**Hand-over after the visit: crop-spraying drone**

The customer makes field sprayers and sells them through rural dealers to small growers and spraying contractors. They want an electric drone that sprays terraces and wet fields where a tractor can't go. About 1,000 a year, middle of the market: cost matters, but a breakdown in the season costs them more.

What it has to do:
- Carry 10 litres of spray and put out 1.5 to 4 L/min. The pilot must be able to change drop size without changing the flow.
- Hover for 9 minutes with a full tank, and lift at least 1.75 times its loaded weight, for gusts.
- Weigh no more than 20 kg with its battery and an empty tank, so that two people can lift it.
- Stow by hand, without tools, within 1.1 by 1.0 m and 600 mm high, to go under a pickup's bed cover.
- Stand on a slope of 10 degrees with a full tank.
- Bear farm chemicals, dust and a wash with a garden hose after each day. The tank must come out whole for cleaning.

It must take the battery that the dealers already stock and charge: 44.4 V, 16 Ah, 5 kg, 163 x 90 x 224 mm under its handle. The plug overhangs one broad face, there is a latch slot in the other, and a key slot runs up the plug's side. Growers will swap it between flights with wet gloves, so it must not go in the wrong way round.

The maker is a plastics and light-metal company. It has no composite lay-up, and its people assemble by hand with ordinary tools and simple jigs. Motor parts, pumps and cased electronics can be bought.

The designer's answer:

**Twenty-eight kilos in the air**

The liquid weighs 10 kg and the pack 5 kg. I start from a budget of 16 kg for the dry craft with its pack. Adding up the pieces and harness gives nearer 18 kg, an estimate still to be weighed, so I size everything for 28 kg, or 275 N.

**Four large rotors**

Hover power falls as the propellers grow. I choose four 30-inch propellers, which together draw about 3,400 W. Nine minutes take 3,400 x 0.15 = 510 Wh, or 72% of the pack's 710 Wh. With 24-inch propellers the power rises by about 30/24, and the same flight takes 90%, with no reserve for landing. Six rotors would let the craft survive a dead motor, but add two motors, controllers and folding arms. A quadcopter can't, so the customer must still say whether four will do. Since a dead motor drops it, the flight controller must hold it inside a field boundary, with people kept out of it and beyond the reach of a fall from its edge. It must be set not to start the motors until a satellite fix shows it inside that boundary, so one left over from the last field won't do. Neither setting is in the model yet.

The rotors stand 750 mm from the centre. Neighbours are about 1,060 mm apart, so their 762 mm circles clear each other by more than 280 mm.

Each propeller sits directly on an outrunner motor. A rotor lifts 68 N at 3,330 rpm with 2 N m, and 139 N at 4,700 rpm with 4.2 N m. The motor is rated at 2.4 N m and peaks at 4.8, so it needs no reducer. Two 12 x 24 x 6 mm sealed bearings carry the shaft.

The front rotors are canted 10 degrees about their arms. At 68 N each cant gives 68 x sin 10° x 0.75 = 8.9 N m of yaw, against 2 N m from the propeller's drag. The price is a steady rearward push, which the craft trims by leaning about 3.5 degrees nose down.

**A tank dropped through the frame**

If the whole tank stood on the frame, 11 L over its 238 x 186 mm inside plan would need about 250 mm above the shoulders at 387 mm. That makes about 635 mm, over the limit. So the belly hangs through an opening 176 mm wide, and wider shoulders rest on rubber pads. The section, about 640 cm² by 186 mm deep, holds some 11 L after its rounded corners. The tank is centred fore and aft, so the balance hardly moves as it empties; the battery behind it offsets the electronics and atomisers in front.

HDPE bears the chemicals, and rotomoulding makes this hollow shape in one piece with a modest tool. Necks are spin-welded on. Two plates, with two screws each, hold the tank down in its side grooves.

**Arms that cross when folded**

An arm measures 542 mm from hinge to rotor, and the frame stands 356 mm high, so arms can't hang straight down. Folded along the sides they must cross, since the pins on one side are only about 250 mm apart. I lean the pins by 10 degrees: front arms sink and rear arms rise as they swing through 125 degrees.

At full thrust the hinge sees 139 x 0.542 = 75 N m. On the pin's 20 mm barrel alone, that would be a couple of at least 3.8 kN in nylon. Instead two half shells butt together, and a threaded collar draws over their 45.6 mm cone. Eight turns of 2.5 mm pitch free it, by hand. Whether the shells bear this load, and the collar stays tight as nylon creeps, has to be worked out before release.

The tube is 7075 aluminium, 35 mm across with a 1 mm wall. At the knuckle's mouth it carries 139 x 0.43 = 60 N m; over a section modulus of 883 mm³ that is 68 MPa. The rivet holes lie within 10 degrees of the neutral axis for lift. At the front tubes' cable hole, 27 N m gives some 120 MPa at the edge; 7075 endures about 160.

**Frame and feet**

Two hollow cross beams, each of two moulded halves in glass-filled nylon, clamp the arm roots. Two extruded aluminium rails join them and serve as cable ducts. Front and rear beams are alike, so one mould makes each half.

The legs are 18 x 1.5 mm 6061 tube. Landing at twice the loaded weight puts 137 N on each foot, about 107 mm out from the socket's mouth: 15 N m over 296 mm³, or 50 MPa. The same landing on one foot gives about 200 MPa, still under the yield of some 275.

**Drops set by speed, flow set by the pump**

Flat-fan tips tie drop size to pressure. A spinning disc separates the two, so four 50 mm discs hang from the front arms, each on its own sealed motor. At 1 L/min and 10,000 rpm a disc needs 0.0167 kg/s x 26 m/s x 0.025 m = 0.011 N m; the motor is rated at 0.025.

A jet of 1.1 mm at each disc shares the flow. It drops about 0.4 bar at 1.5 L/min in all and 2.7 bar at 4. The anti-drip valves open at 0.7 bar, so the 5 L/min diaphragm pump must still give 4 L/min at about 3.5 bar.

**Keeping spray out and heat moving**

Each speed controller lies in a split die-cast pod, which clamps the arm tube and takes the transistors' heat through a gap pad. The distribution board sits in a finned die-cast pan under the nose. Gaskets, rubber bungs and membrane vents close both. The motor bells stay open and drain.

In hover the pack gives 77 A. Two pairs of AWG10 leads share it through the rails at about 39 A each, against 51 A allowed. AWG12 pairs run inside the arms, with coiled slack for the fold. The delivery hoses stay outside, tied to legs and arms, where a leak shows.

**The stocked battery**

The pack slides down into a moulded bay onto a drained socket. Eight glides leave it 0.25 mm of play on each side, so side loads stay off the plug. A key stands in its slot and holds up a pack that is turned round. A sprung bolt snaps into the rear slot.

**Putting it together, and taking it apart**

Arms are built as sub-assemblies, complete but for their propellers, and laid into the lower beams with their cables. The upper beams close over them. Landing gear, pump, bay, deck and tank follow, then the pan, canopy and propellers. Bungs are slit, so most harnesses pass with their plugs on; the rest get a plug in place. For cleaning, four screws, push-in hoses and one sensor plug free the tank.

**Check against the brief**

- 10 L: met, about 11 L brimful.
- 1.5 to 4 L/min: to be tested, above all the pump at 3.5 bar.
- Drop size apart from flow: met in principle by disc speed; the drops are to be tested.
- 9 minutes: met by calculation with 72% of the pack; to be flown.
- Lift: met by calculation. Allowing for the cant, 552 N is 2.0 times the loaded weight, against 1.75, while the motors get 42 V; a low pack gives less. The 1.75 takes about 39 V, so the pack must be measured at full current late in a flight.
- 20 kg: about 18 kg by estimate; to be weighed.
- Stowing: met, by hand and without tools, to about 0.9 by 0.85 m and less than 550 mm high, inside 1.1 by 1.0 m and 600 mm. Open, it stands about 530 mm high.
- 10 degree slope: met with open arms. The feet are 163 mm from the centreline and all mass lies below 530 mm, so it tips sideways beyond 17 degrees. With arms folded or half folded it isn't shown, and must be worked out with the new feet.
- Battery: keying met, fit only at nominal size; the glides' height must be set from measured packs, since 0.25 mm has to cover their spread. The swap in wet gloves is to be tested.
- Tank out whole: met; its 168 mm belly lifts out upward through the 176 mm opening with its fittings on.
- Wash-down, dust and chemicals: to be tested.
- Breakdowns in the season: not shown; hinges, bearings and pump need a life test.
- Cost: not costed; to be priced at 1,000 a year before release.

Weak spots remain. Arms must be folded one side at a time, front arm first; with the battery out, folding both rear arms first brings the weight over the front feet. Those feet must move forward until the craft stands even then and with the tank out, on legs with a thicker wall, since a landing on one foot already takes 200 of their 275 MPa. How far, and how thick, has to be worked out from weighed pieces. The fold stop takes only about 90 N at the pod, by estimate, so a folded arm is no handle. People will still grab one, so a yellow label on each arm sends their hands to the skids, by which two people can lift the craft. A loose collar would go unseen, so a red band runs round the shells, and only a closed collar hides it. The band starts 2.5 mm inside the collar's mouth, since 0.2 mm too much on the wedge's diameter already stops the collar 2.25 mm short. So it misses the first turn of slack, and more on a small or worn wedge; how much it can miss is to be tested. Nothing yet keeps a collar from working loose. Each needs a sprung catch that holds it at any of its grip ribs; the catch's spring, its release in wet gloves and its room beside the folded arms have to be worked out. The full tank shades the satellite aerial toward the rear, and the boundary depends on that aerial, so its fix must be tested with a full tank before release.

I have still to work the feet, legs, collar catches and the flight controller's two settings into the model below. I won't release it without all of these.

design.py (build123d, millimetres) builds the pieces and their assembly, and ends with product, the parts list, where each made piece names the folder of its shop programs. Part 1 of 4:

FILE: design.py
"""Crop-spraying quadcopter: 10 litre tank, four folding arms, four centrifugal atomisers. The canopy end (-y) is the front."""

from functools import cache
from math import acos, atan, atan2, cos, degrees, pi, radians, sin, sqrt, tan

from build123d import *


# Screw holes, by thread size
CLEAR = {2.5: 2.9, 3: 3.4, 4: 4.5, 5: 5.5}
PITCH = {2.5: 0.45, 3: 0.5, 4: 0.7, 5: 0.8}
M4_WASHER = 0.8  # thickness to ISO 7089
G14_D, G14_PITCH = 13.16, 1.337  # pipe thread G1/4, ISO 228

# Frame
FRAME_Z = 356  # seam between the yokes
YOKE_H, YOKE_WALL, YOKE_DRAFT = 25, 2.5, 1
YOKE_TOP, YOKE_BOTTOM = FRAME_Z + YOKE_H, FRAME_Z - YOKE_H
WELL_X, WELL_Y, WELL_R = 88, 100, 50  # opening for the tank
SIDE_X, BEAM_Y, YOKE_END = 120, 144, 28
SOCKET_END, SOCKET_HALF = 192, 33
SEAT_START, SEAT_R = 147, 170  # the hinge root's seat, along the arm
SOCKET_BOLT_RS, SOCKET_BOLT_S = (158.5, 181), 26
SEAM_GAP, SEAM_GAP_START = 0.3, 128  # each half stands off the seam round a socket, so that its bolts squeeze the hinge root
BEAM_BOLTS = [(-66, 134), (-20, 110), (20, 110), (66, 134)]
ROOF_HOLE, ROOF_HOLE_D = (0, 126), 22
FLOOR_HOLES, FLOOR_HOLE_D = [(-43, 122), (43, 122)], 32
BULKHEAD_HOLES = {"front arm": (-6.6, -3.8, 10), "rear arm": (6.9, -3.2, 10), "battery": (-0.7, 8, 9.5),
                  "sensor": (9.2, 6.6, 3.4), "aerial": (-10, 5.2, 2), "data": (0.4, -11.4, 3)}
SLIT = 0.3  # through which a cable is laid into a bung
PEG_D, ROOT_PEG_D, ROOT_PEG_HOLE = 5, 6, 6.1
RAIL_X, RAIL_W, RAIL_H, RAIL_L, RAIL_WALL, RAIL_RIB = 104, 24, 45, 144, 1.5, 6
RAIL_SCREWS, RETAINER_SCREW = (38, 52, 66), 14
LIMITER_D, LIMITER_FLANGE = 7, 1.5

# Arms
ROTOR_R, DIHEDRAL, CANT = 750, 2, 10
HINGE_R, PIN_Y, PIN_D, PIN_L, FOLD = 208, 31, 6, 40, 125  # fold angle
PIN_SEAT, PIN_WASHER, DISC_PACK = 3, 1.2, 2.7  # three nested disc springs, 3.1 high when free, press with 2 kN
SPIGOT_D, SPIGOT_L, FLARE_X = 40, 63, 15
SHELL_L, CONE_START, CONE_D = 64, 46, 45.6  # half shells and their wedge
BARREL_H, EAR_T, EAR_R, BUSH_D, BUSH_L = 20, 7.8, 8, 8, 10
STOP_L, STOP_FOOT, STOP_TIP = 22, 5.8, 4.5  # the fold stop's reach past the pin, and its wall at foot and tip
CHEEK_T, EAR_RIB_T = 3.5, 5.5
KNUCKLE_D, KNUCKLE_L, RUN_OUT, RIVET_X = 44, 112, 4, 106
COLLAR_L, COLLAR_D, COLLAR_PITCH, COLLAR_TURNS = 36, 52, 2.5, 8
TAKE_UP = 3  # thread left for the collar when the wedge is small or worn
FILM_T, BAND_X, BAND_W, BAND_D = 0.2, 48.5, 3, 44.4  # a red band in a groove, which the closed collar hides
LABEL_R, LABEL_L = 460, 60  # sends hands from the arm to the skids
TUBE_D, TUBE_WALL, TUBE_NOSE, TUBE_END = 35, 1, 6, 72
FERRULE_BORE, FERRULE_L = 28, 12
TUBE_L = ROTOR_R - TUBE_END - HINGE_R + TUBE_NOSE

# Pods and motors; heights from the arm's axis
POD_D, POD_H, POD_WALL, POD_GAP, POD_DRAFT = 100, 22, 2, 0.6, 4
POD_GASKET_T = 1.5  # squeezed by 20 %
NECK_L, NECK_D, POD_PEG = 122, 40, 112
POD_SCREWS = [(-112, -23), (-112, 23), (-82, -23), (-82, 23), (37.5, -37.5), (37.5, 37.5)]
POD_BOSS_H = 8
BUNG_X, BUNG_R, BUNG_T, BUNG_HOLES = -78, 153, 4, (-3, 9)
LAMP_X, LAMP_L, LAMP_W, LAMP_H, LAMP_HOLE_X = -81, 46, 28, 28, -66
BASE_PCD, PILOT_D, PHASE_HOLE, POD_VENT = 37, 27, (-13.5, -31.5), (-30, 0)
BASE_SEAL_D, BASE_SEAL_CORD, BASE_SEAL_GAP = 44, 1.5, 1.15  # an O-ring round pilot and screws, squeezed by 23 %
BEARING_ID, BEARING_OD, BEARING_W, INNER_RING_D = 12, 24, 6, 15.8  # bearing 6901
BEARING_ZS = (20, 42)
STATOR_D, STATOR_BORE, STATOR_H, STATOR_Z, END_TURN = 81, 46, 20, 28, 3
RING_D, RING_ID, RING_Z, RING_H = 89, 86, 26, 28
BELL_TOP, SHAFT_HEAD_D = 58, 16
HUB_T, HUB_PCD, PIVOT_R, BLADE_LAG, BLADE_LEAD = 8, 25, 30, 120, 136
SLEEVE_D, WASHER_T, CAP_T = 10, 1.5, 3
WAVE_STRIP, WAVE_GAP = 0.4, 1.5  # the blades' spring washer and its working height, 2.5 when free
EYE_D, EYE_WEB, BLADE_LAND = 40, 5.5, 0.9
EYE_BOSS_D, EYE_T = 19, 10  # a boss on each face spreads the blade's pull along the sleeve
CONING = 2.5  # the blade is moulded at the slope that lift and centrifugal pull give it in flight
SLEEVE_L = EYE_T + 2 * WASHER_T + WAVE_GAP
BLADE_Z = BELL_TOP + HUB_T + WASHER_T + EYE_T / 2
BLADE_ROWS = [  # distance from the pivot, chord, thickness, pitch angle; 30 x 9 inch
    (7, 33, 5, 0), (20, 34, 5, 2), (42, 40, 5, 13), (72, 56, 4.6, 19), (110, 59, 4.3, 15),
    (170, 53, 3.9, 10), (240, 42, 3.2, 8), (310, 28, 2.4, 6), (351, 13, 1.6, 5.5)]
ESC_D, ESC_Z, BOARD_T, ESC_HOLE_D = 90, -13, 1.6, 11
ESC_SCREWS = [(-24, -30), (-24, 30), (24, -30), (24, 30)]
SINK_X, SINK_L, SINK_W = 18, 20, 46
SINK_PAD, SINK_GAP = 1.5, 1.1  # the gap pad is squeezed by 27 %

# Atomisers; heights from the arm's axis
INNER_NOZZLE_R, RISER_H = 558, 10
CUP_FLOOR, CUP_WALL, CUP_R, VALVE_X, CUP_EAR = -78, 2, 19, 36, 25
WEB_Y, WEB_REACH, WEB_H = 5, 15, 22  # two webs blend each cup into the arm
VALVE_D, VALVE_PORT_Z, VALVE_PORT_Y, VALVE_PORT_L, VALVE_TAIL = 20, -40, 27, 17, 14
STEM_D, STEM_L, STEM_BORE, STEM_NECK_D, STEM_NECK_L = 30, 92, 25, 16, 9
FEED_H, FEED_THREAD, FEED_SPIGOT, MOTOR_PCD = 12, 26, 6, 16
FEED_Z = CUP_FLOOR - STEM_L
JET_X, JET_L, JET_BORE = 8, 4, 1.1  # the four jets share the flow: 0.4 bar at 1.5 L/min in all, 2.7 bar at 4
CUP_DRAINS, STEM_NECK_BORE = [(20, -11.5), (20, 11.5)], 10
DISC_D, DISC_Z = 50, -193

# Nose
DECK_T = 2
DECK_Z = YOKE_BOTTOM - DECK_T
NOSE_Y, CANOPY_BACK, CANOPY_X, CANOPY_WALL = -298, -147, 114, 2
CANOPY_ROWS = [(0, 0), (18, 1), (36, 3), (52, 7), (64, 14), (72, 24), (76, 36)]  # height, inset
CANOPY_EARS = [(-103, -285), (103, -285), (-120, -190), (120, -190)]
GASKET_T, GASKET_GAP = 3, 2  # closed-cell foam, squeezed by a third onto feet
PAN_TOP = DECK_Z - GASKET_GAP
PAN_CORNERS = [(98, -272), (77, -102)]
PAN_H, PAN_WALL, PAN_DRAFT, FINS, FIN_PITCH, FIN_H = 73, 1.7, 7, 9, 16, 8
PAN_EARS = [(-98, -250), (98, -250), (-87.5, -165), (87.5, -165)]
PAN_HEELS, HEEL_H = [(-76.5, -102.5), (76.5, -102.5)], 4  # screwed up under the yoke, so that the pan stiffens the deck
NOSE_VENT, VENT_D = (-32, -128), 12  # the barometer's static port
PDB_Y, PDB_L, PDB_W, PDB_RISE, PDB_SCREWS = -218, 132, 76, 7, (122, 66)
PDB_Z = PAN_TOP - PAN_H + PAN_WALL + PDB_RISE
PAN_HOLES, PAN_SPRUE = [(8, -126), (-8, -126)], (0, -195)
DECK_WINDOW, DECK_WINDOW_SIZE = (0, -186), (64, 26)
CONTROLLER, RADIO, RECEIVER = (0, -256, 72, 48, 16), (-76, -215, 44, 60, 20), (76, -215, 36, 50, 12)  # x, y and size
TAPE_T = 2
HELIX_D, HELIX_H, WHIP, WHIP_L, PLATE_T = 28, 62, (-162, 96), 92, 2

# Battery
BATTERY_Y, BATTERY_W, BATTERY_T, BATTERY_H = 194, 163, 90, 224
BAY_H, BAY_WALL, BAY_TAB = 126, 2.5, 4
BAY_TOP = YOKE_TOP + BAY_TAB
BATTERY_Z = BAY_TOP - BAY_H + BAY_WALL
BAY_PLAY, BAY_DRAFT, KEY_X, KEY_DEEP = 0.4, 0.6, 30, 8
GLIDE_DROP, GLIDE_HOLE, GLIDE_H = 14, 5, 1.3  # domed glides at the mouth leave the pack 0.25 of play and take its side loads off the plug
SOCKET_H, SOCKET_SCREW, SOCKET_FLOOR = 22, 32, 6
LATCH_Y = BATTERY_Y + BATTERY_T / 2  # the pack's rear face, from which the catch is measured
LATCH_W, LATCH_T, LATCH_REACH, LATCH_TAIL, LATCH_TRAVEL, LATCH_PLAY = 20, 4.4, 5, 33, 6, 0.25
THUMB_Y, THUMB_W, THUMB_T, THUMB_H = 17, 14, 3, 14
SPRING_Y, SPRING_D, SPRING_WIRE, SPRING_COILS, SPRING_FITTED, SPRING_FREE = 23, 4.5, 0.6, 14, 19, 23  # 5 N shut, 13 N drawn back
HOUSING_WALL, HOUSING_ROOM, HOUSING_START = 2.5, 4.7, 2
HOUSING_END = SPRING_Y + SPRING_FITTED + HOUSING_WALL
LATCH_SCREWS = [(-19, 12), (19, 12)]

# Tank
TANK_WALL, TANK_Y, TANK_SEAM = 3, 96, 30
TANK_FLOOR, SHOULDER_Z, EAVES_Z, TANK_TOP = 135, 387, 477, 512
BELLY_X, SHOULDER_X, CROWN_X = 84, 122, 28
FILLER_X, FILLER_Z, FILLER_TILT, FILLER_D, FILLER_HOLE, FILLER_PITCH = -78, 511, 20, 80, 66, 3
SUMP_X, SUMP_Z, SUMP_D, SUMP_HOLE, SUMP_PITCH = 38, 106, 30, 18, 2
WELD_NECK_H, WELD_FLANGE, STRAINER_SEAT = 14, 3, 1.2  # necks that are spin-welded on
FLUTE_ZS, FLUTE_R, FLUTE_DEEP = (215, 231), 5, 2.5  # stiffen the belly's front
CREASE_R, CREASE_DEEP = 20, 6  # parts the floor between the sumps
GROOVE_H, GROOVE_DEEP = 16, 6
LEVEL_Z, LEVEL_D, LEVEL_HOLE = 208, 16, 22
LEVEL_Y = TANK_Y - 13  # the switch lies in a recess, and passes the yoke when the tank is lifted out
SEAL_GAP, FILLER_GASKET_T = 1.6, 2.5  # closed-cell EPDM sponge, shut by about 100 N
TANK_PAD_T, TANK_BUFFER_T = SHOULDER_Z - YOKE_TOP, WELL_Y - TANK_Y

# Landing gear
FOOT_X, FOOT_Y, FOOT_R, LEAN = 163, 250, 18, 9
LEG_D, LEG_WALL, SHIN, TOE, RAKE, KNEE_R = 18, 1.5, 180, 12, 52, 54
SLEEVE_OD, LEG_BORE, LEG_SHORT, LEG_SLEEVE, LEG_BOLT, FLANGE_T = 25, 18.25, 28, 58, 44, 4
GUSSETS = [(84, 30, 6, 36), (158, 20, -24, 18)]  # bearing, reach, foot and top; they flank the outer bolts, which a landing pulls on
SKID_D, SKID_RISE, ARCH, SKID_R, SKID_START = 16, 26, 53, 80, 14
FOOT_L, FOOT_BOLT, SHELL_GAP = 44, 32, 0.2
BRACE_D, BRACE_AT, BRACE_START, BRACE_BOLT, BOLT_PAD = 12, 124, 12, 26, 13
HANGER_SCREW, HANGER_DROP, COMPASS_FOOT = 12, 10, 2
PUMP_AXIS, PUMP_FRONT, PUMP_BACK, PUMP_IN, PUMP_OUT = -29, -26, 72, (8, -43), (-12, -16)

# Sockets on the two boards, and the order of their pins
ESC_SOCKETS = {"J1": (-31, 5), "J2": (34, -2.5), "J3": (-30, -8.5), "J4": (-31, 17), "J5": (-18.5, 0.5), "J6": (-18.5, 9.5)}
PDB_SOCKETS = {"J1": (-30.8, 22), "J2": (30.8, 22), "J3": (47.8, 22), "J4": (-47.8, 22), "J5": (-11.2, 13), "J6": (11.2, 13), "J7": (54, -11),
               "J8": (-22, 0), "J9": (22, 0), "J10": (34, 0), "J11": (-34, 0), "J12": (46, 0), "J13": (3, -20), "J14": (58, 0), "J15": (44, -10),
               "J16": (-56, -10), "J17": (-9, -13), "J18": (-46, 0), "J19": (28, -9)}
ESC_PADS = {"J1": (2, 9, 2.8), "J2": (3, 16, 2.8)}  # holes for soldered leads: count, pitch and diameter
MOTOR_BUS, SENSOR_BUS = ["CANH", "CANL"], ["CAN2H", "CAN2L"]
CONTROL_NETS = ["+5V", *MOTOR_BUS, "VOLTS", "PUMP", "FLOW", "LEVEL", "GND"]
THROTTLE_NETS = ["PWM1", "PWM2", "PWM3", "PWM4", *SENSOR_BUS, "GND"]
SENSOR_NETS = ["OUT_12V", *SENSOR_BUS, "GND"]
METER_NETS = ["OUT_5V", "FLOW", "GND"]

BASE = (Align.CENTER, Align.CENTER, Align.MIN)


def sind(angle):
    return sin(radians(angle))


def cosd(angle):
    return cos(radians(angle))


def tand(angle):
    return tan(radians(angle))


def diagonal(r, s):
    """A point r along the rear right arm and s to the side of it, toward the rail."""
    return ((r + s) * cosd(45), (r - s) * cosd(45))


def both_sides(points):
    """The right half of an outline, followed by its mirror image."""
    return [*points, *((-x, y) for x, y in reversed(points))]


def on_circle(diameter, count, start=0):
    return [(diameter / 2 * cosd(start + 360 * k / count), diameter / 2 * sind(start + 360 * k / count)) for k in range(count)]


SOCKET_BOLTS = [diagonal(r, s) for r in SOCKET_BOLT_RS for s in (SOCKET_BOLT_S, -SOCKET_BOLT_S)]
THIGH = ((YOKE_BOTTOM - FOOT_R) / cosd(LEAN) - SHIN * cosd(TOE)) / cosd(RAKE)
FOOT_ANGLE = 90 + TOE - SKID_RISE
TEE_ANGLE = degrees(acos(sind(LEAN) * cosd(TOE)))
BRACE_Y = FOOT_Y + BRACE_AT * sind(TOE)
BRACE_Z = FOOT_R + BRACE_AT * cosd(TOE) * cosd(LEAN)
BRACE_X = FOOT_X - BRACE_AT * cosd(TOE) * sind(LEAN)


def side_frame(side, end=1):
    """The plane of one side's legs and skid: x toward the rear (end 1) or front (end -1), y up the frame."""
    along, up = Vector(0, end, 0), Vector(-side * sind(LEAN), 0, cosd(LEAN))
    return Plane((side * FOOT_X, 0, FOOT_R), along, along.cross(up)).location


def shin_frame(side, end):
    """At a foot: z up the leg, x toward the skid."""
    return side_frame(side, end) * Plane((FOOT_Y, 0, 0), (-cosd(TOE), sind(TOE), 0), (sind(TOE), cosd(TOE), 0)).location


def hip_frame(side, end):
    """Where a leg's axis meets the underside of the yoke: z down the leg."""
    return shin_frame(side, end) * Pos(0, 0, SHIN) * Rot(0, TOE + RAKE, 0) * Pos(0, 0, THIGH) * Rot(0, 180, 0)


# Features that many pieces share

def level(z):
    return Plane.XY.offset(z)


def outline(points, radius=0, plane=Plane.XY):
    with BuildSketch(plane) as sketch:
        Polygon(*points, align=None)
        if radius:
            fillet(sketch.vertices(), radius)
    return sketch.sketch


def oblong(length, width, radius, at=(0, 0), z=0):
    with BuildSketch(level(z)) as sketch:
        with Locations(at):
            RectangleRounded(length, width, radius)
    return sketch.sketch


def strip(width, start, end, radius, z=0):
    """An oblong along the y axis."""
    return oblong(width, end - start, radius, (0, (start + end) / 2), z)


def turned(points, at=Location(), mode=Mode.ADD):
    """Revolves (radius, height) points about the z axis of a place."""
    revolve(at * outline(points, plane=Plane.XZ), Axis.Z.located(at), mode=mode)


def turned_x(points, mode=Mode.ADD):
    """Revolves (x, radius) points about the x axis."""
    revolve(outline(points), Axis.X, mode=mode)


def posts(spots, diameter, start, end, draft=0, mode=Mode.ADD):
    """Round bosses from one height to another, narrowing by their draft."""
    tip = diameter / 2 - abs(end - start) * tand(draft)
    with Locations(*[(x, y, min(start, end)) for x, y in spots]):
        if draft:
            Cone(*((diameter / 2, tip) if end > start else (tip, diameter / 2)), abs(end - start), align=BASE, mode=mode)
        else:
            Cylinder(diameter / 2, abs(end - start), align=BASE, mode=mode)


def holes(spots, diameter, start, end, draft=0):
    posts(spots, diameter, start, end, draft, Mode.SUBTRACT)


def cross_hole(at, along, diameter, length):
    with Locations(Plane(at, z_dir=along)):
        Cylinder(diameter / 2, length, mode=Mode.SUBTRACT)


def hexagon(across_flats, start, end, mode=Mode.ADD):
    extrude(outline(on_circle(across_flats / cosd(30), 6), plane=level(start)), end - start, mode=mode)


CENTRE = [(0, 0)]


# Frame

def yoke_plan(inset=0):
    corner = diagonal(SIDE_X * sqrt(2) - SOCKET_HALF, SOCKET_HALF)
    neck = diagonal(BEAM_Y * sqrt(2) - SOCKET_HALF, -SOCKET_HALF)
    with BuildSketch() as plan:
        Polygon(*both_sides([(WELL_X, WELL_Y), (WELL_X, YOKE_END), (SIDE_X, YOKE_END), corner,
                             diagonal(SOCKET_END, SOCKET_HALF), diagonal(SOCKET_END, -SOCKET_HALF), neck]), align=None)
        in_well = lambda v: abs(v.Y - WELL_Y) < 0.01
        fillet(plan.vertices().filter_by(lambda v: not in_well(v)), 4)
        fillet(plan.vertices().filter_by(in_well), WELL_R)
        if inset:
            offset(amount=-inset)
    return plan.sketch


def yoke_skin(way):
    with BuildPart() as skin:
        extrude(yoke_plan(), YOKE_H, taper=YOKE_DRAFT)
        fillet(skin.faces().sort_by(Axis.Z)[-1].edges(), 2)
        if way < 0:
            mirror(about=Plane.XY, mode=Mode.REPLACE)
    return skin.part


def yoke(way):
    """Half of a hollow cross beam with two arm sockets and two rail sockets; way 1 is the upper half."""
    roof = YOKE_H - YOKE_WALL
    bolts = both_sides(SOCKET_BOLTS) + BEAM_BOLTS
    reach = SOCKET_HALF - 1
    with BuildPart() as part:
        add(yoke_skin(1))
        extrude(yoke_plan(YOKE_WALL), roof, taper=YOKE_DRAFT, mode=Mode.SUBTRACT)
        for side in (1, -1):
            for r in (SEAT_START, *(r - 1.2 for r in (SEAT_R, *SOCKET_BOLT_RS))):  # saddles of the hinge root
                rib = [diagonal(r, reach), diagonal(r + 2.4, reach), diagonal(r + 2.4, -reach), diagonal(r, -reach)]
                extrude(outline([(side * x, y) for x, y in rib], plane=level(roof)), -roof, taper=0.7)
        posts(bolts, 10.5, roof, 0, 1)
        holes(bolts, CLEAR[4] + 0.6, 0, YOKE_H, 0.7)
        holes([(side * RAIL_X, y) for side in (1, -1) for y in RAIL_SCREWS], LIMITER_D, roof, YOKE_H)
        for side in (1, -1):
            mouth = both_sides([(RAIL_W / 2 + 0.5, 0), (RAIL_W / 2 + 0.1, roof)])
            extrude(outline([(side * RAIL_X + x, z) for x, z in mouth], plane=Plane.XZ.offset(-YOKE_END)), 5, both=True, mode=Mode.SUBTRACT)
            gap = [diagonal(r, s * (SOCKET_HALF + 6)) for r, s in ((SEAM_GAP_START, 1), (HINGE_R, 1), (HINGE_R, -1), (SEAM_GAP_START, -1))]
            extrude(outline([(side * x, y) for x, y in gap]), SEAM_GAP, both=True, mode=Mode.SUBTRACT)
        if way > 0:
            holes([ROOF_HOLE], ROOF_HOLE_D, roof, YOKE_H)
        else:
            holes(FLOOR_HOLES, FLOOR_HOLE_D, roof, YOKE_H)
            holes([(x, -y) for x, y in PAN_HEELS], 9, roof, YOKE_H)  # room for the deck's clinch nuts, and drains at the rear
            mirror(about=Plane.XY, mode=Mode.REPLACE)
        for heading in (45, 135):
            seat = Rot(0, 0, heading) * Pos(SEAT_R, 0, 0) * Rot(0, 90 - DIHEDRAL, 0)
            with Locations(seat):
                Cylinder(SPIGOT_D / 2, 2 * (SEAT_R - SEAT_START) + 4, mode=Mode.SUBTRACT)
        peg = diagonal(SEAT_R - way * SPIGOT_D / 2 * sind(DIHEDRAL), 0)  # where the root's leaning hole comes out
        posts(both_sides([peg]), ROOT_PEG_D + 0.12, way * roof, way * (SPIGOT_D / 2 - 3), 1.5)
    return part.part


def make_upper_yoke():
    return yoke(1)


def make_lower_yoke():
    return yoke(-1)


def rail_section():
    """A box with a rib along top and bottom for the screws; the inside is the cable duct."""
    x, z = RAIL_W / 2 - RAIL_WALL, RAIL_H / 2 - 2
    rib = RAIL_H / 2 - RAIL_RIB
    with BuildSketch() as section:
        RectangleRounded(RAIL_W, RAIL_H, 2)
        add(outline(both_sides([(3.5, -rib), (4.5, -z), (x, -z), (x, z), (4.5, z), (3.5, rib)]), 1), mode=Mode.SUBTRACT)
    return section.sketch


RAIL_TAPS = [(end * y, way) for end in (1, -1) for y in RAIL_SCREWS for way in (1, -1)]
RETAINER_TAPS = [(end * RETAINER_SCREW, -1) for end in (1, -1)]


def make_side_rail():
    with BuildPart() as part:
        extrude(Plane.XZ * rail_section(), RAIL_L / 2, both=True)
        for y, way in RAIL_TAPS + RETAINER_TAPS:
            holes([(0, y)], 4, 0, way * RAIL_H / 2)
    return part.part


def make_tank_retainer():
    tongue = RAIL_X - BELLY_X + GROOVE_DEEP - 1
    with BuildPart() as part:
        extrude(oblong(tongue + RAIL_W / 2, 48, 4, ((RAIL_W / 2 - tongue) / 2, 0)), PLATE_T)
        holes([(0, y) for y, _ in RETAINER_TAPS], CLEAR[4], 0, PLATE_T)
    return part.part


def make_tank_pad():
    with BuildPart() as part:
        extrude(oblong(7, 36, 2), TANK_PAD_T)
    return part.part


def make_tank_buffer():  # holds the tank fore and aft
    with BuildPart() as part:
        extrude(oblong(60, 16, 3), TANK_BUFFER_T)
    return part.part


def make_helix_plate():
    with BuildPart() as part:
        extrude(oblong(56, 39, 5, (0, (WELL_Y + BEAM_Y) / 2)), PLATE_T)
        holes(BEAM_BOLTS[1:3], CLEAR[4], 0, PLATE_T)
        holes([ROOF_HOLE], 6.5, 0, PLATE_T)  # SMA bulkhead
    return part.part


WHIP_BOLTS = [(-x, y) for x, y in SOCKET_BOLTS[::2]]


def make_whip_plate():
    with BuildPart() as part:
        extrude(outline([(-x, y) for x, y in (diagonal(152, 22), diagonal(152, 34), diagonal(176, 54), diagonal(190, 54), diagonal(190, 22))], 3), PLATE_T)
        holes(WHIP_BOLTS, CLEAR[4], 0, PLATE_T)
        holes([WHIP], 6.5, 0, PLATE_T)  # SMA bulkhead
    return part.part


# Nose

def canopy_plan(inset=0, z=0):
    """A blunt octagon; its corners stay round as it shrinks toward the crown."""
    x, front, back, shift = CANOPY_X - inset, NOSE_Y + inset, CANOPY_BACK - inset, 0.7 * inset
    return outline(both_sides([(82 - shift, front), (x, NOSE_Y + 34 + shift), (x, CANOPY_BACK - 26 - shift), (88 - shift, back)]), 20, level(z))


def canopy_form(wall=0):
    """The canopy's outside, or with a wall the room under it."""
    sections = []
    for k, (z, inset) in enumerate(CANOPY_ROWS):
        (z0, inset0), (z1, inset1) = CANOPY_ROWS[max(k - 1, 0)], CANOPY_ROWS[min(k + 1, len(CANOPY_ROWS) - 1)]
        lean = degrees(atan((inset1 - inset0) / (z1 - z0)))
        sections.append(canopy_plan(inset + wall * cosd(lean), z - wall * (sind(lean) if k else 0.5)))
    with BuildPart() as form:
        loft(sections)
    return form.part


def canopy_skin():
    with BuildPart() as skin:
        add(canopy_form())
        posts(CANOPY_EARS, 15, 0, 3, 3)
        posts(CANOPY_EARS, 8.5, 0, -GASKET_GAP, 3)
    return skin.part


def make_canopy():
    with BuildPart() as part:
        add(canopy_skin())
        add(canopy_form(CANOPY_WALL), mode=Mode.SUBTRACT)
        holes(CANOPY_EARS, CLEAR[4] + 0.2, -GASKET_GAP, 3, 1)
    return part.part


def make_canopy_gasket():
    with BuildPart() as part:
        extrude(canopy_plan(-1), GASKET_T)
        posts(CANOPY_EARS, 15, 0, GASKET_T)
        extrude(canopy_plan(4), GASKET_T, mode=Mode.SUBTRACT)
        holes(CANOPY_EARS, 8.5, 0, GASKET_T)
    return part.part


def make_deck():
    (x0, y0), (x1, y1) = PAN_CORNERS
    with BuildPart() as part:
        extrude(canopy_plan(-1), DECK_T)
        extrude(outline(both_sides([(x0 + 1, y0), (x1 + 1, y1 + 1)]), 10), DECK_T)
        posts(CANOPY_EARS, 16, 0, DECK_T)
        posts(PAN_HEELS, 16, 0, DECK_T)
        holes(CANOPY_EARS + PAN_HEELS, 5.4, 0, DECK_T)  # clinch nuts M4
        holes(PAN_EARS + [(x, -y) for x, y in BEAM_BOLTS], CLEAR[4], 0, DECK_T)
        holes([(x, -y) for x, y in FLOOR_HOLES], FLOOR_HOLE_D, 0, DECK_T)
        extrude(oblong(*DECK_WINDOW_SIZE, 8, DECK_WINDOW), DECK_T, mode=Mode.SUBTRACT)
    return part.part


def make_bulkhead():  # grips the cables where they enter the sealed nose
    return bung(FLOOR_HOLE_D, BULKHEAD_HOLES.values())


def pan_plan(inset=0):
    with BuildSketch() as plan:
        add(outline(both_sides(PAN_CORNERS), 17))
        if inset:
            offset(amount=-inset)
    return plan.sketch


PDB_POSTS = [(i * PDB_SCREWS[0] / 2, PDB_Y + j * PDB_SCREWS[1] / 2) for i in (-1, 1) for j in (-1, 1)]


def tub(plan, depth, draft, edge):
    """A drafted solid under a plan, with its bottom edge rounded."""
    with BuildPart() as form:
        extrude(plan, depth, taper=draft)
        fillet(form.faces().sort_by(Axis.Z)[-1].edges(), edge)
        mirror(about=Plane.XY, mode=Mode.REPLACE)
    return form.part


def pan_skin():
    front, slope = PAN_CORNERS[0][1], (PAN_H + 3) * tand(PAN_DRAFT)
    with BuildPart() as skin:
        add(tub(pan_plan(), PAN_H, PAN_DRAFT, 6))
        for k in range(FINS):  # down the front and along the bottom
            x = (k - (FINS - 1) / 2) * FIN_PITCH
            loft([outline([(x - 2.2, front - FIN_H), (x + 2.2, front - FIN_H), (x + 2.2, front + 108), (x - 2.2, front + 108)]),
                  outline([(x - 1, front - FIN_H + slope), (x + 1, front - FIN_H + slope), (x + 1, front + 100), (x - 1, front + 100)], plane=level(-PAN_H - 3))])
        posts(PAN_EARS, 11, 0, -8, 2)
        posts(PAN_EARS, 7, 0, GASKET_GAP, 4)
        posts(PAN_HEELS, 16, 0, -HEEL_H, 3)
        posts(PAN_HEELS, 8, 0, GASKET_GAP, 4)
        posts(PDB_POSTS, 7.5, -PAN_H, -PAN_H - 3, 3)
        posts([PAN_SPRUE], 17, -PAN_H, -PAN_H - 3, 3)
    return skin.part


def make_ribbed_pan(cast=False):
    floor = PAN_WALL - PAN_H
    with BuildPart() as part:
        add(pan_skin())
        add(tub(pan_plan(PAN_WALL), PAN_H - PAN_WALL, PAN_DRAFT, 6 - PAN_WALL), mode=Mode.SUBTRACT)
        posts(PDB_POSTS, 7.5, floor, floor + PDB_RISE, 3)
        holes(PAN_HOLES, 10, -PAN_H, floor)
        holes([NOSE_VENT], VENT_D + 0.3, -PAN_H, floor)
        if not cast:
            holes(PAN_HEELS, CLEAR[4], GASKET_GAP, -HEEL_H)
            holes(PAN_EARS, 4, GASKET_GAP, -8)
            holes(PDB_POSTS, 3, floor + PDB_RISE, floor + 1)
            holes(PDB_POSTS, 3 - PITCH[3], floor + 1, floor - 1)
    return part.part


def make_pan_gasket():
    with BuildPart() as part:
        extrude(pan_plan(-1), GASKET_T)
        posts(PAN_EARS + PAN_HEELS, 13, 0, GASKET_T)
        extrude(pan_plan(3.5), GASKET_T, mode=Mode.SUBTRACT)
        holes(PAN_EARS, 7, 0, GASKET_T)
        holes(PAN_HEELS, 8, 0, GASKET_T)
    return part.part


def lead_holes(pads, sockets):
    for reference, (count, pitch, diameter) in pads.items():
        x, y = sockets[reference]
        holes([(x, y + (k - (count - 1) / 2) * pitch) for k in range(count)], diameter, 0, BOARD_T)


def make_distribution_board():
    with BuildPart() as part:
        extrude(oblong(PDB_L, PDB_W, 4), BOARD_T)
        holes([(x, y - PDB_Y) for x, y in PDB_POSTS], 3.2, 0, BOARD_T)
    return part.part


def make_mounting_pad():  # under the cased electronics
    with BuildPart() as part:
        extrude(oblong(34, 42, 3), TAPE_T)
    return part.part


# Battery bay

def bay_plan(grow):
    lean = (BAY_H - BAY_WALL) * tand(BAY_DRAFT)
    return oblong(BATTERY_W + 2 * (grow + lean), BATTERY_T + 2 * (grow + lean), 8 + grow, (0, BATTERY_Y))


LATCH_BOSSES = [(x, LATCH_Y + y) for x, y in LATCH_SCREWS]


def bay_skin():
    with BuildPart() as skin:
        add(tub(bay_plan(BAY_PLAY + BAY_WALL), BAY_H, BAY_DRAFT, 4))
        extrude(outline(both_sides([(76, BEAM_Y + 4), (76, 126), (36, WELL_Y + 2)]), 3), -BAY_TAB, taper=2)
        posts(LATCH_BOSSES, 11, 0, -9, 2)
        extrude(outline(both_sides([(27, LATCH_Y + 2), (27, LATCH_Y + 18), (14, LATCH_Y + HOUSING_END + 1)]), 2), -3, taper=2)
        for x in (-8, 8):  # gussets under the catch
            loft([oblong(2.8, 38, 0.5, (x, LATCH_Y + 21.5)), oblong(1.8, 3, 0.5, (x, LATCH_Y + 4), -32)])
        for x in (-60, 60):  # ribs that lean on the yoke
            loft([oblong(2.8, 3, 0.5, (x, BEAM_Y + 1.25)), oblong(1.8, 2, 0.5, (x, BEAM_Y + 1.2), -43)])
        for x in (-60, -20, 20, 60):  # ribs down the back wall
            back = BATTERY_Y + BATTERY_T / 2
            loft([oblong(2.6, 9, 0.5, (x, back + 5)), oblong(1.2, 3.5, 0.5, (x, back + 2.6), -70)])
    return skin.part


GLIDE_GAP = BAY_PLAY + (BAY_H - BAY_WALL - GLIDE_DROP) * tand(BAY_DRAFT)
GLIDES = [Pos(0, BATTERY_Y) * Rot(0, 0, 90 * k) * Pos(side * along, span / 2 + GLIDE_GAP, -GLIDE_DROP) * Rot(90 - BAY_DRAFT, 0, 0)
          for k, (span, along) in enumerate([(BATTERY_T, 48), (BATTERY_W, 28)] * 2) for side in (1, -1)]


def make_battery_bay(drilled=True):
    front, depth = BATTERY_Y - BATTERY_T / 2, BAY_H - BAY_WALL
    with BuildPart() as part:
        add(bay_skin())
        add(tub(bay_plan(BAY_PLAY), depth, BAY_DRAFT, 1.5), mode=Mode.SUBTRACT)
        loft([Pos(KEY_X, front) * strip(width, -2.4, reach, 0.3, z)  # a pack that is turned round stands on this key
              for width, reach, z in ((4, KEY_DEEP, -depth), (1.6, KEY_DEEP - depth * tand(BAY_DRAFT), 0))])
        for x in (-50, 0, 50):  # drains and cooling air
            extrude(oblong(38, 60, 8, (x, BATTERY_Y), -BAY_H), BAY_WALL, mode=Mode.SUBTRACT)
        holes(BEAM_BOLTS, CLEAR[4], 0, -BAY_TAB)
        holes([ROOF_HOLE], ROOF_HOLE_D + 0.5, 0, -BAY_TAB, 2)
        holes([(side * SOCKET_SCREW, ROOF_HOLE[1]) for side in (1, -1)], 4, 0, -BAY_TAB)  # inserts M3
        holes(LATCH_BOSSES, 5, 0, -9)  # inserts M4
        if drilled:
            with Locations(*GLIDES):
                Cylinder(GLIDE_HOLE / 2, 3 * BAY_WALL, mode=Mode.SUBTRACT)
    return part.part


def make_battery_latch():
    """A sprung bolt: the pack pushes it back by its ramp, and it snaps into the pack's slot; a finger draws it out by the tab."""
    with BuildPart() as part:
        extrude(strip(LATCH_W, -LATCH_REACH, LATCH_TAIL, 1), LATCH_T, taper=1)
        extrude(strip(THUMB_W, THUMB_Y, THUMB_Y + THUMB_T, 1, LATCH_T), THUMB_H, taper=1)
        ramp = [(-LATCH_REACH, 0.6), (3.6 - LATCH_REACH, LATCH_T), (-LATCH_REACH, LATCH_T)]
        extrude(outline(ramp, plane=Plane.YZ), LATCH_W, both=True, mode=Mode.SUBTRACT)
        extrude(strip(SPRING_D + 0.6, SPRING_Y, HOUSING_END, 0.3, LATCH_T), -LATCH_T, taper=0.6, mode=Mode.SUBTRACT)
    return part.part


def latch_housing_skin():
    with BuildPart() as skin:
        extrude(strip(LATCH_W + 2 * (LATCH_PLAY + HOUSING_WALL), HOUSING_START, HOUSING_END, 1.5), HOUSING_ROOM + HOUSING_WALL, taper=1)
        extrude(oblong(2 * LATCH_SCREWS[1][0] + 12, 14, 5, (0, LATCH_SCREWS[1][1])), HOUSING_WALL, taper=1)
    return skin.part


def make_latch_housing():
    """Guides the bolt and seats its spring; the ends of the window stop the tab."""
    with BuildPart() as part:
        add(latch_housing_skin())
        extrude(strip(LATCH_W + 2 * LATCH_PLAY, 0, LATCH_TAIL + LATCH_TRAVEL + 1.5, 0.5), HOUSING_ROOM, taper=1, mode=Mode.SUBTRACT)
        extrude(strip(SPRING_D + 0.6, SPRING_Y, SPRING_Y + SPRING_FITTED, 0.3), HOUSING_ROOM, taper=0.6, mode=Mode.SUBTRACT)
        extrude(strip(THUMB_W + 1, THUMB_Y, THUMB_Y + THUMB_T + LATCH_TRAVEL, 0.5, HOUSING_ROOM), HOUSING_WALL, mode=Mode.SUBTRACT)
        holes(LATCH_SCREWS, CLEAR[4], 0, HOUSING_WALL)
    return part.part


def make_latch_spring():
    return ring(SPRING_D, SPRING_D - 2 * SPRING_WIRE, SPRING_FITTED)


# Tank

FILLER = Pos(FILLER_X, TANK_SEAM, FILLER_Z) * Rot(0, -FILLER_TILT, 0)
LEVEL = Pos(0, LEVEL_Y, LEVEL_Z) * Rot(-90, 0, 0)
GROOVE_Z = FRAME_Z - RAIL_H / 2 - PLATE_T - 0.5


def tank_lobe(points, radii, edge, wall):
    """One storey of the tank, drawn out both ways from the mould's seam."""
    with BuildSketch(Plane.XZ.offset(-TANK_SEAM)) as front:
        Polygon(*both_sides(points), align=None)
        for (_, z), radius in zip(points, radii):
            fillet(front.vertices().filter_by(lambda v: abs(v.Y - z) < 0.01), radius)
        if wall:
            offset(amount=-wall)
    face = front.sketch.face()
    with BuildPart() as lobe:
        extrude(face, TANK_Y + TANK_SEAM - wall, taper=0.6)
        extrude(-face, TANK_Y - TANK_SEAM - wall, taper=0.6)
        ends = lobe.faces().sort_by(Axis.Y)
        fillet(ends[0].edges() + ends[-1].edges(), edge - wall)
    return lobe.part


@cache
def tank_form(wall=0):
    """The tank's outside, or with a wall the room in it."""
    with BuildPart() as form:
        add(tank_lobe([(BELLY_X, TANK_FLOOR), (BELLY_X, SHOULDER_Z + 70)], (50, 50), 45, wall))
        add(tank_lobe([(SHOULDER_X, SHOULDER_Z), (SHOULDER_X - 2, EAVES_Z), (CROWN_X, TANK_TOP)], (22, 26, 80), 18, wall))
        if wall:  # the melt rounds the corner under the shoulder
            fillet(form.edges(Select.NEW), wall)
        for z in FLUTE_ZS:
            cross_hole((0, FLUTE_DEEP - FLUTE_R - TANK_Y, z), (1, 0, 0), 2 * (FLUTE_R + wall), 2 * BELLY_X)
        cross_hole((0, 0, TANK_FLOOR + CREASE_DEEP - CREASE_R), (0, 1, 0), 2 * (CREASE_R + wall), 2 * TANK_Y)
        r = FILLER_D / 2 + WELD_FLANGE + 1 - 0.4 * wall
        turned([(0, -50), (r + 6 - 0.6 * wall, -50), (r + 6 - 0.6 * wall, -WELD_NECK_H - 6 - 0.4 * wall), (r, -WELD_NECK_H - wall), (0, -WELD_NECK_H - wall)], FILLER)
        for side in (1, -1):
            r, floor = SUMP_D / 2 + WELD_FLANGE + 1, WELD_NECK_H + wall
            turned([(0, floor), (r - 0.6 * wall, floor), (r + 14 - wall, 41 + wall / 4), (r + 14 - wall, 70), (0, 70)], Pos(side * SUMP_X, TANK_SEAM, SUMP_Z))
            x = BELLY_X - GROOVE_DEEP - wall
            groove = [(x, GROOVE_Z - wall), (x + 20, GROOVE_Z - wall), (x + 20, GROOVE_Z + GROOVE_H + 20 + 0.4 * wall), (x, GROOVE_Z + GROOVE_H + 0.4 * wall)]
            extrude(outline([(side * x, z) for x, z in groove], 0.5 + wall, Plane.XZ), TANK_Y, both=True, mode=Mode.SUBTRACT)
        r = LEVEL_HOLE / 2 + 5 + 0.6 * wall
        turned([(0, -wall), (r, -wall), (r + 9 + 0.6 * wall, 16), (0, 16)], LEVEL, Mode.SUBTRACT)
    return form.part


def make_tank():
    with BuildPart() as part:
        add(tank_form())
        add(tank_form(TANK_WALL), mode=Mode.SUBTRACT)
        with Locations(FILLER * Pos(0, 0, -WELD_NECK_H)):
            Cylinder(FILLER_HOLE / 2, 4 * TANK_WALL, mode=Mode.SUBTRACT)
        holes([(side * SUMP_X, TANK_SEAM) for side in (1, -1)], SUMP_HOLE, SUMP_Z, SUMP_Z + WELD_NECK_H + 2 * TANK_WALL)
        cross_hole((0, LEVEL_Y, LEVEL_Z), (0, 1, 0), LEVEL_HOLE, 4 * TANK_WALL)
    return part.part


FILLER_CAP_H, SUMP_CAP_H, OUTLET_H, SEAL_LAND = 13, 13, 8, 1.2


def screw_cap(thread, pitch, depth, ribs, moulded):
    """A ribbed cap, mouth down, with the inside of its crown on z = 0; its thread is cut, not moulded."""
    r, core = thread / 2, (thread - pitch) / 2
    bore = [(core + 0.12, 0.68 + pitch / 2 - depth)] if moulded else [(r, -SEAL_LAND), (r, 0.8 - depth)]
    with BuildPart() as cap:
        turned([(0, 0), (core, 0), (core, -SEAL_LAND), *bore, (r + 0.8, -depth), (r + 3.2, -depth), (r + 2.8, 1.6), (r + 1.4, 3), (0, 3)])
        posts(on_circle(thread + 6, ribs), 4, -depth, 0.5, 1.5)
    return cap.part


def make_filler_cap(moulded=False):
    with BuildPart() as part:
        add(screw_cap(FILLER_D, FILLER_PITCH, FILLER_CAP_H, 18, moulded))
        posts(CENTRE, 7, 3, 5, 10)
        holes(CENTRE, 1.5, 0, 5)  # breather
    return part.part


def make_filler_gasket():
    with BuildPart() as part:
        posts(CENTRE, FILLER_D - FILLER_PITCH + 0.8, 0, FILLER_GASKET_T)
        holes(CENTRE, FILLER_HOLE, 0, FILLER_GASKET_T)
    return part.part


def make_sump_cap(moulded=False):
    with BuildPart() as part:
        add(screw_cap(SUMP_D, SUMP_PITCH, SUMP_CAP_H, 10, moulded))
        posts(CENTRE, 20, 3, OUTLET_H, 2)
        holes(CENTRE, 11.4 if moulded else G14_D, 0, OUTLET_H, moulded * 1)
    return part.part


# Landing gear

def bent_tube(points, radius, diameter, wall):
    """A tube through (x, z) points, with bends of one radius."""
    with BuildPart() as tube:
        with BuildLine(Plane.XZ) as path:
            FilletPolyline(*points, radius=radius)
        with BuildSketch(Plane(path.line @ 0, z_dir=path.line % 0)):
            Circle(diameter / 2)
            Circle(diameter / 2 - wall, mode=Mode.SUBTRACT)
        sweep()
    return tube.part


def on_thigh(length):
    return (length * sind(TOE + RAKE), SHIN + length * cosd(TOE + RAKE))


def make_leg():
    with BuildPart() as part:
        add(bent_tube([(0, 0), (0, SHIN), on_thigh(THIGH - LEG_SHORT)], KNEE_R, LEG_D, LEG_WALL))
        for x, z in ((0, FOOT_BOLT), on_thigh(THIGH - LEG_BOLT)):
            cross_hole((x, 0, z), (0, 1, 0), 3.2, 2 * LEG_D)
        cross_hole((0, 0, BRACE_AT), (1, 0, 0), 3.8, 2 * LEG_D)
    return part.part


def on_skid(length):
    return (FOOT_Y - length * cosd(SKID_RISE), length * sind(SKID_RISE))


def make_skid():
    with BuildPart() as part:
        add(bent_tube(both_sides([on_skid(SKID_START), on_skid(ARCH / sind(SKID_RISE))]), SKID_R, SKID_D, 1))
        for x, z in both_sides([on_skid(FOOT_BOLT)]):
            cross_hole((x, 0, z), (0, 1, 0), 3.2, 2 * SKID_D)
    return part.part


BRACE_BOLT_WAY = (Plane(shin_frame(1, 1)).z_dir.cross(Vector(1, 0, 0))).normalized()


def make_brace():
    with BuildPart() as part:
        end = BRACE_X - BRACE_START
        turned_x([(-end, BRACE_D / 2 - 1.5), (end, BRACE_D / 2 - 1.5), (end, BRACE_D / 2), (-end, BRACE_D / 2)])
        for side in (1, -1):
            cross_hole((side * (BRACE_X - BRACE_BOLT), 0, 0), BRACE_BOLT_WAY, 3.2, 2 * BRACE_D)
            cross_hole((side * HANGER_SCREW, 0, 0), (0, 0, 1), 3.2, 2 * BRACE_D)
    return part.part


def bolt_pads(at):
    """Seats for the head and nut of a cross bolt through a sleeve."""
    turned([(0, -BOLT_PAD), (3.6, -BOLT_PAD), (4.2, 0), (3.6, BOLT_PAD), (0, BOLT_PAD)], at * Rot(90, 0, 0))


def bolt_hole(at):
    with Locations(at * Rot(90, 0, 0)):
        Cylinder(1.6, 2 * BOLT_PAD, mode=Mode.SUBTRACT)


def tube_seat(tube, start, end, at=Location()):
    """A socket with 0.2 of play and a lead-in."""
    r = tube / 2 + 0.1
    turned([(0, start), (r, start), (r, end - 0.8), (r + 0.8, end), (0, end)], at, Mode.SUBTRACT)


def foot_skin():
    branch, r = Rot(0, FOOT_ANGLE, 0), SLEEVE_OD / 2
    with BuildPart() as skin:
        with BuildSketch(Plane.XZ):
            with BuildLine():
                Polyline((0, -r), (0, FOOT_L), (r - 1, FOOT_L), (r, FOOT_L - 1), (r, 0))
                RadiusArc((r, 0), (0, -r), r)
            make_face()
        revolve()
        turned([(0, 0), (11, 0), (11, FOOT_L - 1), (10, FOOT_L), (0, FOOT_L)], branch)
        for place in (Location(), branch):
            bolt_pads(place * Pos(0, 0, FOOT_BOLT))
    return skin.part


def shell(whole, side):
    """One of the two halves that the bolts draw onto the tubes."""
    with BuildPart() as part:
        add(whole)
        split(bisect_by=Plane((0, side * SHELL_GAP, 0), z_dir=(0, side, 0)))
    return part.part


def foot():
    branch = Rot(0, FOOT_ANGLE, 0)
    with BuildPart() as part:
        add(foot_skin())
        tube_seat(LEG_D, 0, FOOT_L)
        turned([(0, -9), (4, -8), (7.5, -4.5), (8, 0), (0, 0)], mode=Mode.SUBTRACT)
        tube_seat(SKID_D, SKID_START, FOOT_L, branch)
        turned([(0, 0), (SKID_D / 2 - 1, 0), (SKID_D / 2 - 1, SKID_START), (0, SKID_START)], branch, Mode.SUBTRACT)
        for place in (Location(), branch):
            bolt_hole(place * Pos(0, 0, FOOT_BOLT))
    return part.part


def make_left_foot_shell():
    return shell(foot(), 1)


def make_right_foot_shell():
    return shell(foot(), -1)


PAD_RIM = 9


def make_foot_pad():
    r = SLEEVE_OD / 2 + 0.05
    with BuildPart() as part:
        with BuildSketch(Plane.XZ):
            Circle(FOOT_R)
            with Locations((0, FOOT_R)):
                SlotCenterToCenter(2 * FOOT_R, 2 * r, 90, mode=Mode.SUBTRACT)
            with Locations((0, PAD_RIM)):
                Rectangle(FOOT_R, 2 * FOOT_R, align=(Align.MIN, Align.MAX), mode=Mode.INTERSECT)
        revolve()
        with BuildSketch(Plane(Rot(0, FOOT_ANGLE, 0))):  # room for the skid's socket
            with Locations((-FOOT_R, 0)):
                SlotCenterToCenter(2 * FOOT_R, 22.2)
        extrude(amount=2 * FOOT_R, mode=Mode.SUBTRACT)
    return part.part


TEE_HALF, TEE_BRANCH = 15, 35


def brace_tee_skin():
    branch = Rot(0, TEE_ANGLE, 0)
    with BuildPart() as skin:
        turned([(0, -TEE_HALF), (11, -TEE_HALF), (12, 1 - TEE_HALF), (12, TEE_HALF - 1), (11, TEE_HALF), (0, TEE_HALF)])
        turned([(0, 0), (9, 0), (9, TEE_BRANCH - 1), (8, TEE_BRANCH), (0, TEE_BRANCH)], branch)
        for place in (Location(), branch * Pos(0, 0, BRACE_BOLT)):
            bolt_pads(place)
    return skin.part

def brace_tee():
    branch = Rot(0, TEE_ANGLE, 0)
    with BuildPart() as part:
        add(brace_tee_skin())
        tube_seat(LEG_D, -TEE_HALF, TEE_HALF)
        tube_seat(BRACE_D, BRACE_START, TEE_BRANCH, branch)
        for place in (Location(), branch * Pos(0, 0, BRACE_BOLT)):
            bolt_hole(place)
    return part.part


def make_left_tee_shell():
    return shell(brace_tee(), 1)


def make_right_tee_shell():
    return shell(brace_tee(), -1)


def flange_plane(side):
    """The underside of the rear yoke, seen from the leg socket on that side."""
    return Plane(hip_frame(side, 1).inverse() * Pos(0, 0, YOKE_BOTTOM))


def flange_plan(side, drop=0):
    corners = [diagonal(131, -8), diagonal(131, 24), diagonal(146, 32), diagonal(189, 32), diagonal(189, -32), diagonal(151, -32)]
    return outline([(side * x, y) for x, y in corners], 5, flange_plane(side).offset(-drop))


def leg_socket(side, drilled=True):
    seat = flange_plane(side)
    with BuildPart() as part:
        posts(CENTRE, 2 * (BOLT_PAD + (LEG_BOLT + 20) * tand(0.6)), -20, LEG_SLEEVE, 0.6)
        for bearing, reach, low, high in GUSSETS:
            loft([Rot(0, 0, side * bearing - 90) * strip(width, LEG_D / 2 + 1, end, 0.8, z) for width, end, z in ((3.6, reach, low), (2.6, BOLT_PAD - 0.4, high))])
        split(bisect_by=seat.offset(-FLANGE_T / 2), keep=Keep.BOTTOM)
        extrude(flange_plan(side), -FLANGE_T)
        holes(CENTRE, LEG_D + 0.8, -20, LEG_SHORT - 3, 0.6)
        holes(CENTRE, LEG_D - 0.2, LEG_SLEEVE, LEG_SHORT - 3, 0.6)
        holes(CENTRE, LEG_BORE + 1.6, LEG_SLEEVE, LEG_SLEEVE - 2, 45)
        if drilled:
            holes(CENTRE, LEG_BORE, LEG_SHORT, LEG_SLEEVE)
            holes(CENTRE, LEG_BORE, LEG_SHORT, LEG_SHORT - 2, 59)
            cross_hole((0, 0, LEG_BOLT), (0, 1, 0), 3.2, 2 * SLEEVE_OD)
            for x, y in SOCKET_BOLTS:
                cross_hole(seat.from_local_coords((side * x, y, 0)), seat.z_dir, CLEAR[4], 2 * FLANGE_T)
    return part.part


def make_right_leg_socket():
    return leg_socket(1)


def make_left_leg_socket():
    return leg_socket(-1)


def make_hanger():  # two clamp a brace and carry the pump or radar
    with BuildPart() as part:
        extrude(oblong(2 * HANGER_SCREW + 10, 15, 3), HANGER_DROP - 2, taper=2)
        cross_hole((0, 0, HANGER_DROP), (1, 0, 0), BRACE_D, 60)
        holes([(side * HANGER_SCREW, 0) for side in (1, -1)], CLEAR[3], 0, HANGER_DROP)
    return part.part


# Arms: x runs outward from the hinge pin, and the arm folds toward +y

def cone_r(x):
    """Radius of the wedge that the collar closes on."""
    return CONE_D / 2 - (CONE_D - KNUCKLE_D) / 2 * (x - CONE_START) / (SHELL_L - CONE_START)


def keep_out(x0, x1, y0, y1):
    with Locations(((x0 + x1) / 2, (y0 + y1) / 2, 0)):
        Box(x1 - x0, y1 - y0, 2 * CONE_D, mode=Mode.SUBTRACT)


def film(d, length):
    """Half a turn of self-adhesive film about the x axis."""
    r = d / 2
    with BuildPart() as part:
        turned_x([(0, r), (length, r), (length, r + FILM_T), (0, r + FILM_T)])
        split(bisect_by=level(0.3))
    return part.part


def band_groove():
    """Keeps the red band clear of the collar."""
    r, end = BAND_D / 2, BAND_X + BAND_W
    turned_x([(BAND_X - 0.1, r), (end + 0.1, r), (end + 0.2, r + 1), (BAND_X - 0.2, r + 1)], Mode.SUBTRACT)


def peg_way(roll):
    return Vector(0, -sind(roll), cosd(roll))


EAR_GAP = BARREL_H + 0.2
EAR_TOP = EAR_GAP / 2 + EAR_T


def clevis():
    """Two ears on a back wall, which stops the fold. Disc springs press them onto the barrel, and 4 N m of friction keep a folded arm put."""
    front, back = -0.3, -EAR_R - STOP_FOOT
    with BuildPart() as ears:
        extrude(outline([(front - EAR_RIB_T, 0), (front, 0), (front, PIN_Y), (front - EAR_RIB_T, PIN_Y)]), CONE_D / 2, both=True, taper=0.7)
        ridge = [(6, CONE_D / 2 - 1), (PIN_Y - EAR_R, EAR_TOP - 0.4), (PIN_Y, EAR_TOP - 0.4)]  # a rib ties each ear to the shell
        extrude(outline([*ridge, *[(y, -z) for y, z in ridge[::-1]]], plane=Plane.YZ), EAR_R, both=True, mode=Mode.INTERSECT)
        with BuildSketch():
            Polygon((back, 10), (front, 10), (front, PIN_Y), (EAR_R - 3, PIN_Y + 5), (2 - EAR_R, PIN_Y + STOP_L),
                    (-EAR_R - STOP_TIP, PIN_Y + STOP_L), (back, PIN_Y), align=None)
        extrude(amount=EAR_GAP / 2 + CHEEK_T, both=True, taper=0.7)
        for way in (1, -1):
            posts([(0, PIN_Y)], 2 * EAR_R, 0, way * EAR_TOP, 0.7)
        with Locations((0, PIN_Y, 0)):
            Box(2 * EAR_R, 2 * PIN_Y, EAR_GAP, mode=Mode.SUBTRACT)
    return ears.part


def hinge_root(roll=None):
    with BuildPart() as part:
        turned_x([(-SPIGOT_L, 0), (-SPIGOT_L, SPIGOT_D / 2 - 1), (1 - SPIGOT_L, SPIGOT_D / 2), (-FLARE_X, SPIGOT_D / 2), (-EAR_R - 0.2, CONE_D / 2),
                  (CONE_START, CONE_D / 2), (SHELL_L - 0.3, cone_r(SHELL_L - 0.3)), (SHELL_L - 0.3, 0)])
        keep_out(-0.3, SHELL_L, 0, CONE_D)
        add(clevis())
        r = TUBE_D / 2
        turned_x([(-SPIGOT_L, 0), (-SPIGOT_L, 17.4), (1 - SPIGOT_L, 16.6), (-FLARE_X, 16.1), (-FLARE_X, 0)], Mode.SUBTRACT)
        mouth = Pos(0, -0.15, 0) * Rot(0, 90, 0)  # takes the tube's nose, which swings out to this side
        turned([(0, -FLARE_X), (16.4, -FLARE_X), (r + 0.25, -EAR_R - 1), (r + 0.92, SHELL_L), (0, SHELL_L)], mouth, Mode.SUBTRACT)
        relief = Pos(0, 2.2, 0) * Rot(0, 90, 0)  # evens the wall behind the ears
        turned([(0, -FLARE_X), (r - 1.8, -FLARE_X), (r - 0.9, -EAR_R - 3), (r - 0.75, 0), (0, 0)], relief, Mode.SUBTRACT)
        band_groove()
        holes([(0, PIN_Y)], PIN_D + 0.1, -CONE_D, CONE_D)
        if roll is not None:  # the yokes' pegs set the pin's lean
            cross_hole((SEAT_R - HINGE_R, 0, 0), peg_way(roll), ROOT_PEG_HOLE, 2 * SPIGOT_D)
    return part.part


def make_right_hinge_root():
    return hinge_root(CANT)


def make_left_hinge_root():
    return hinge_root(-CANT)
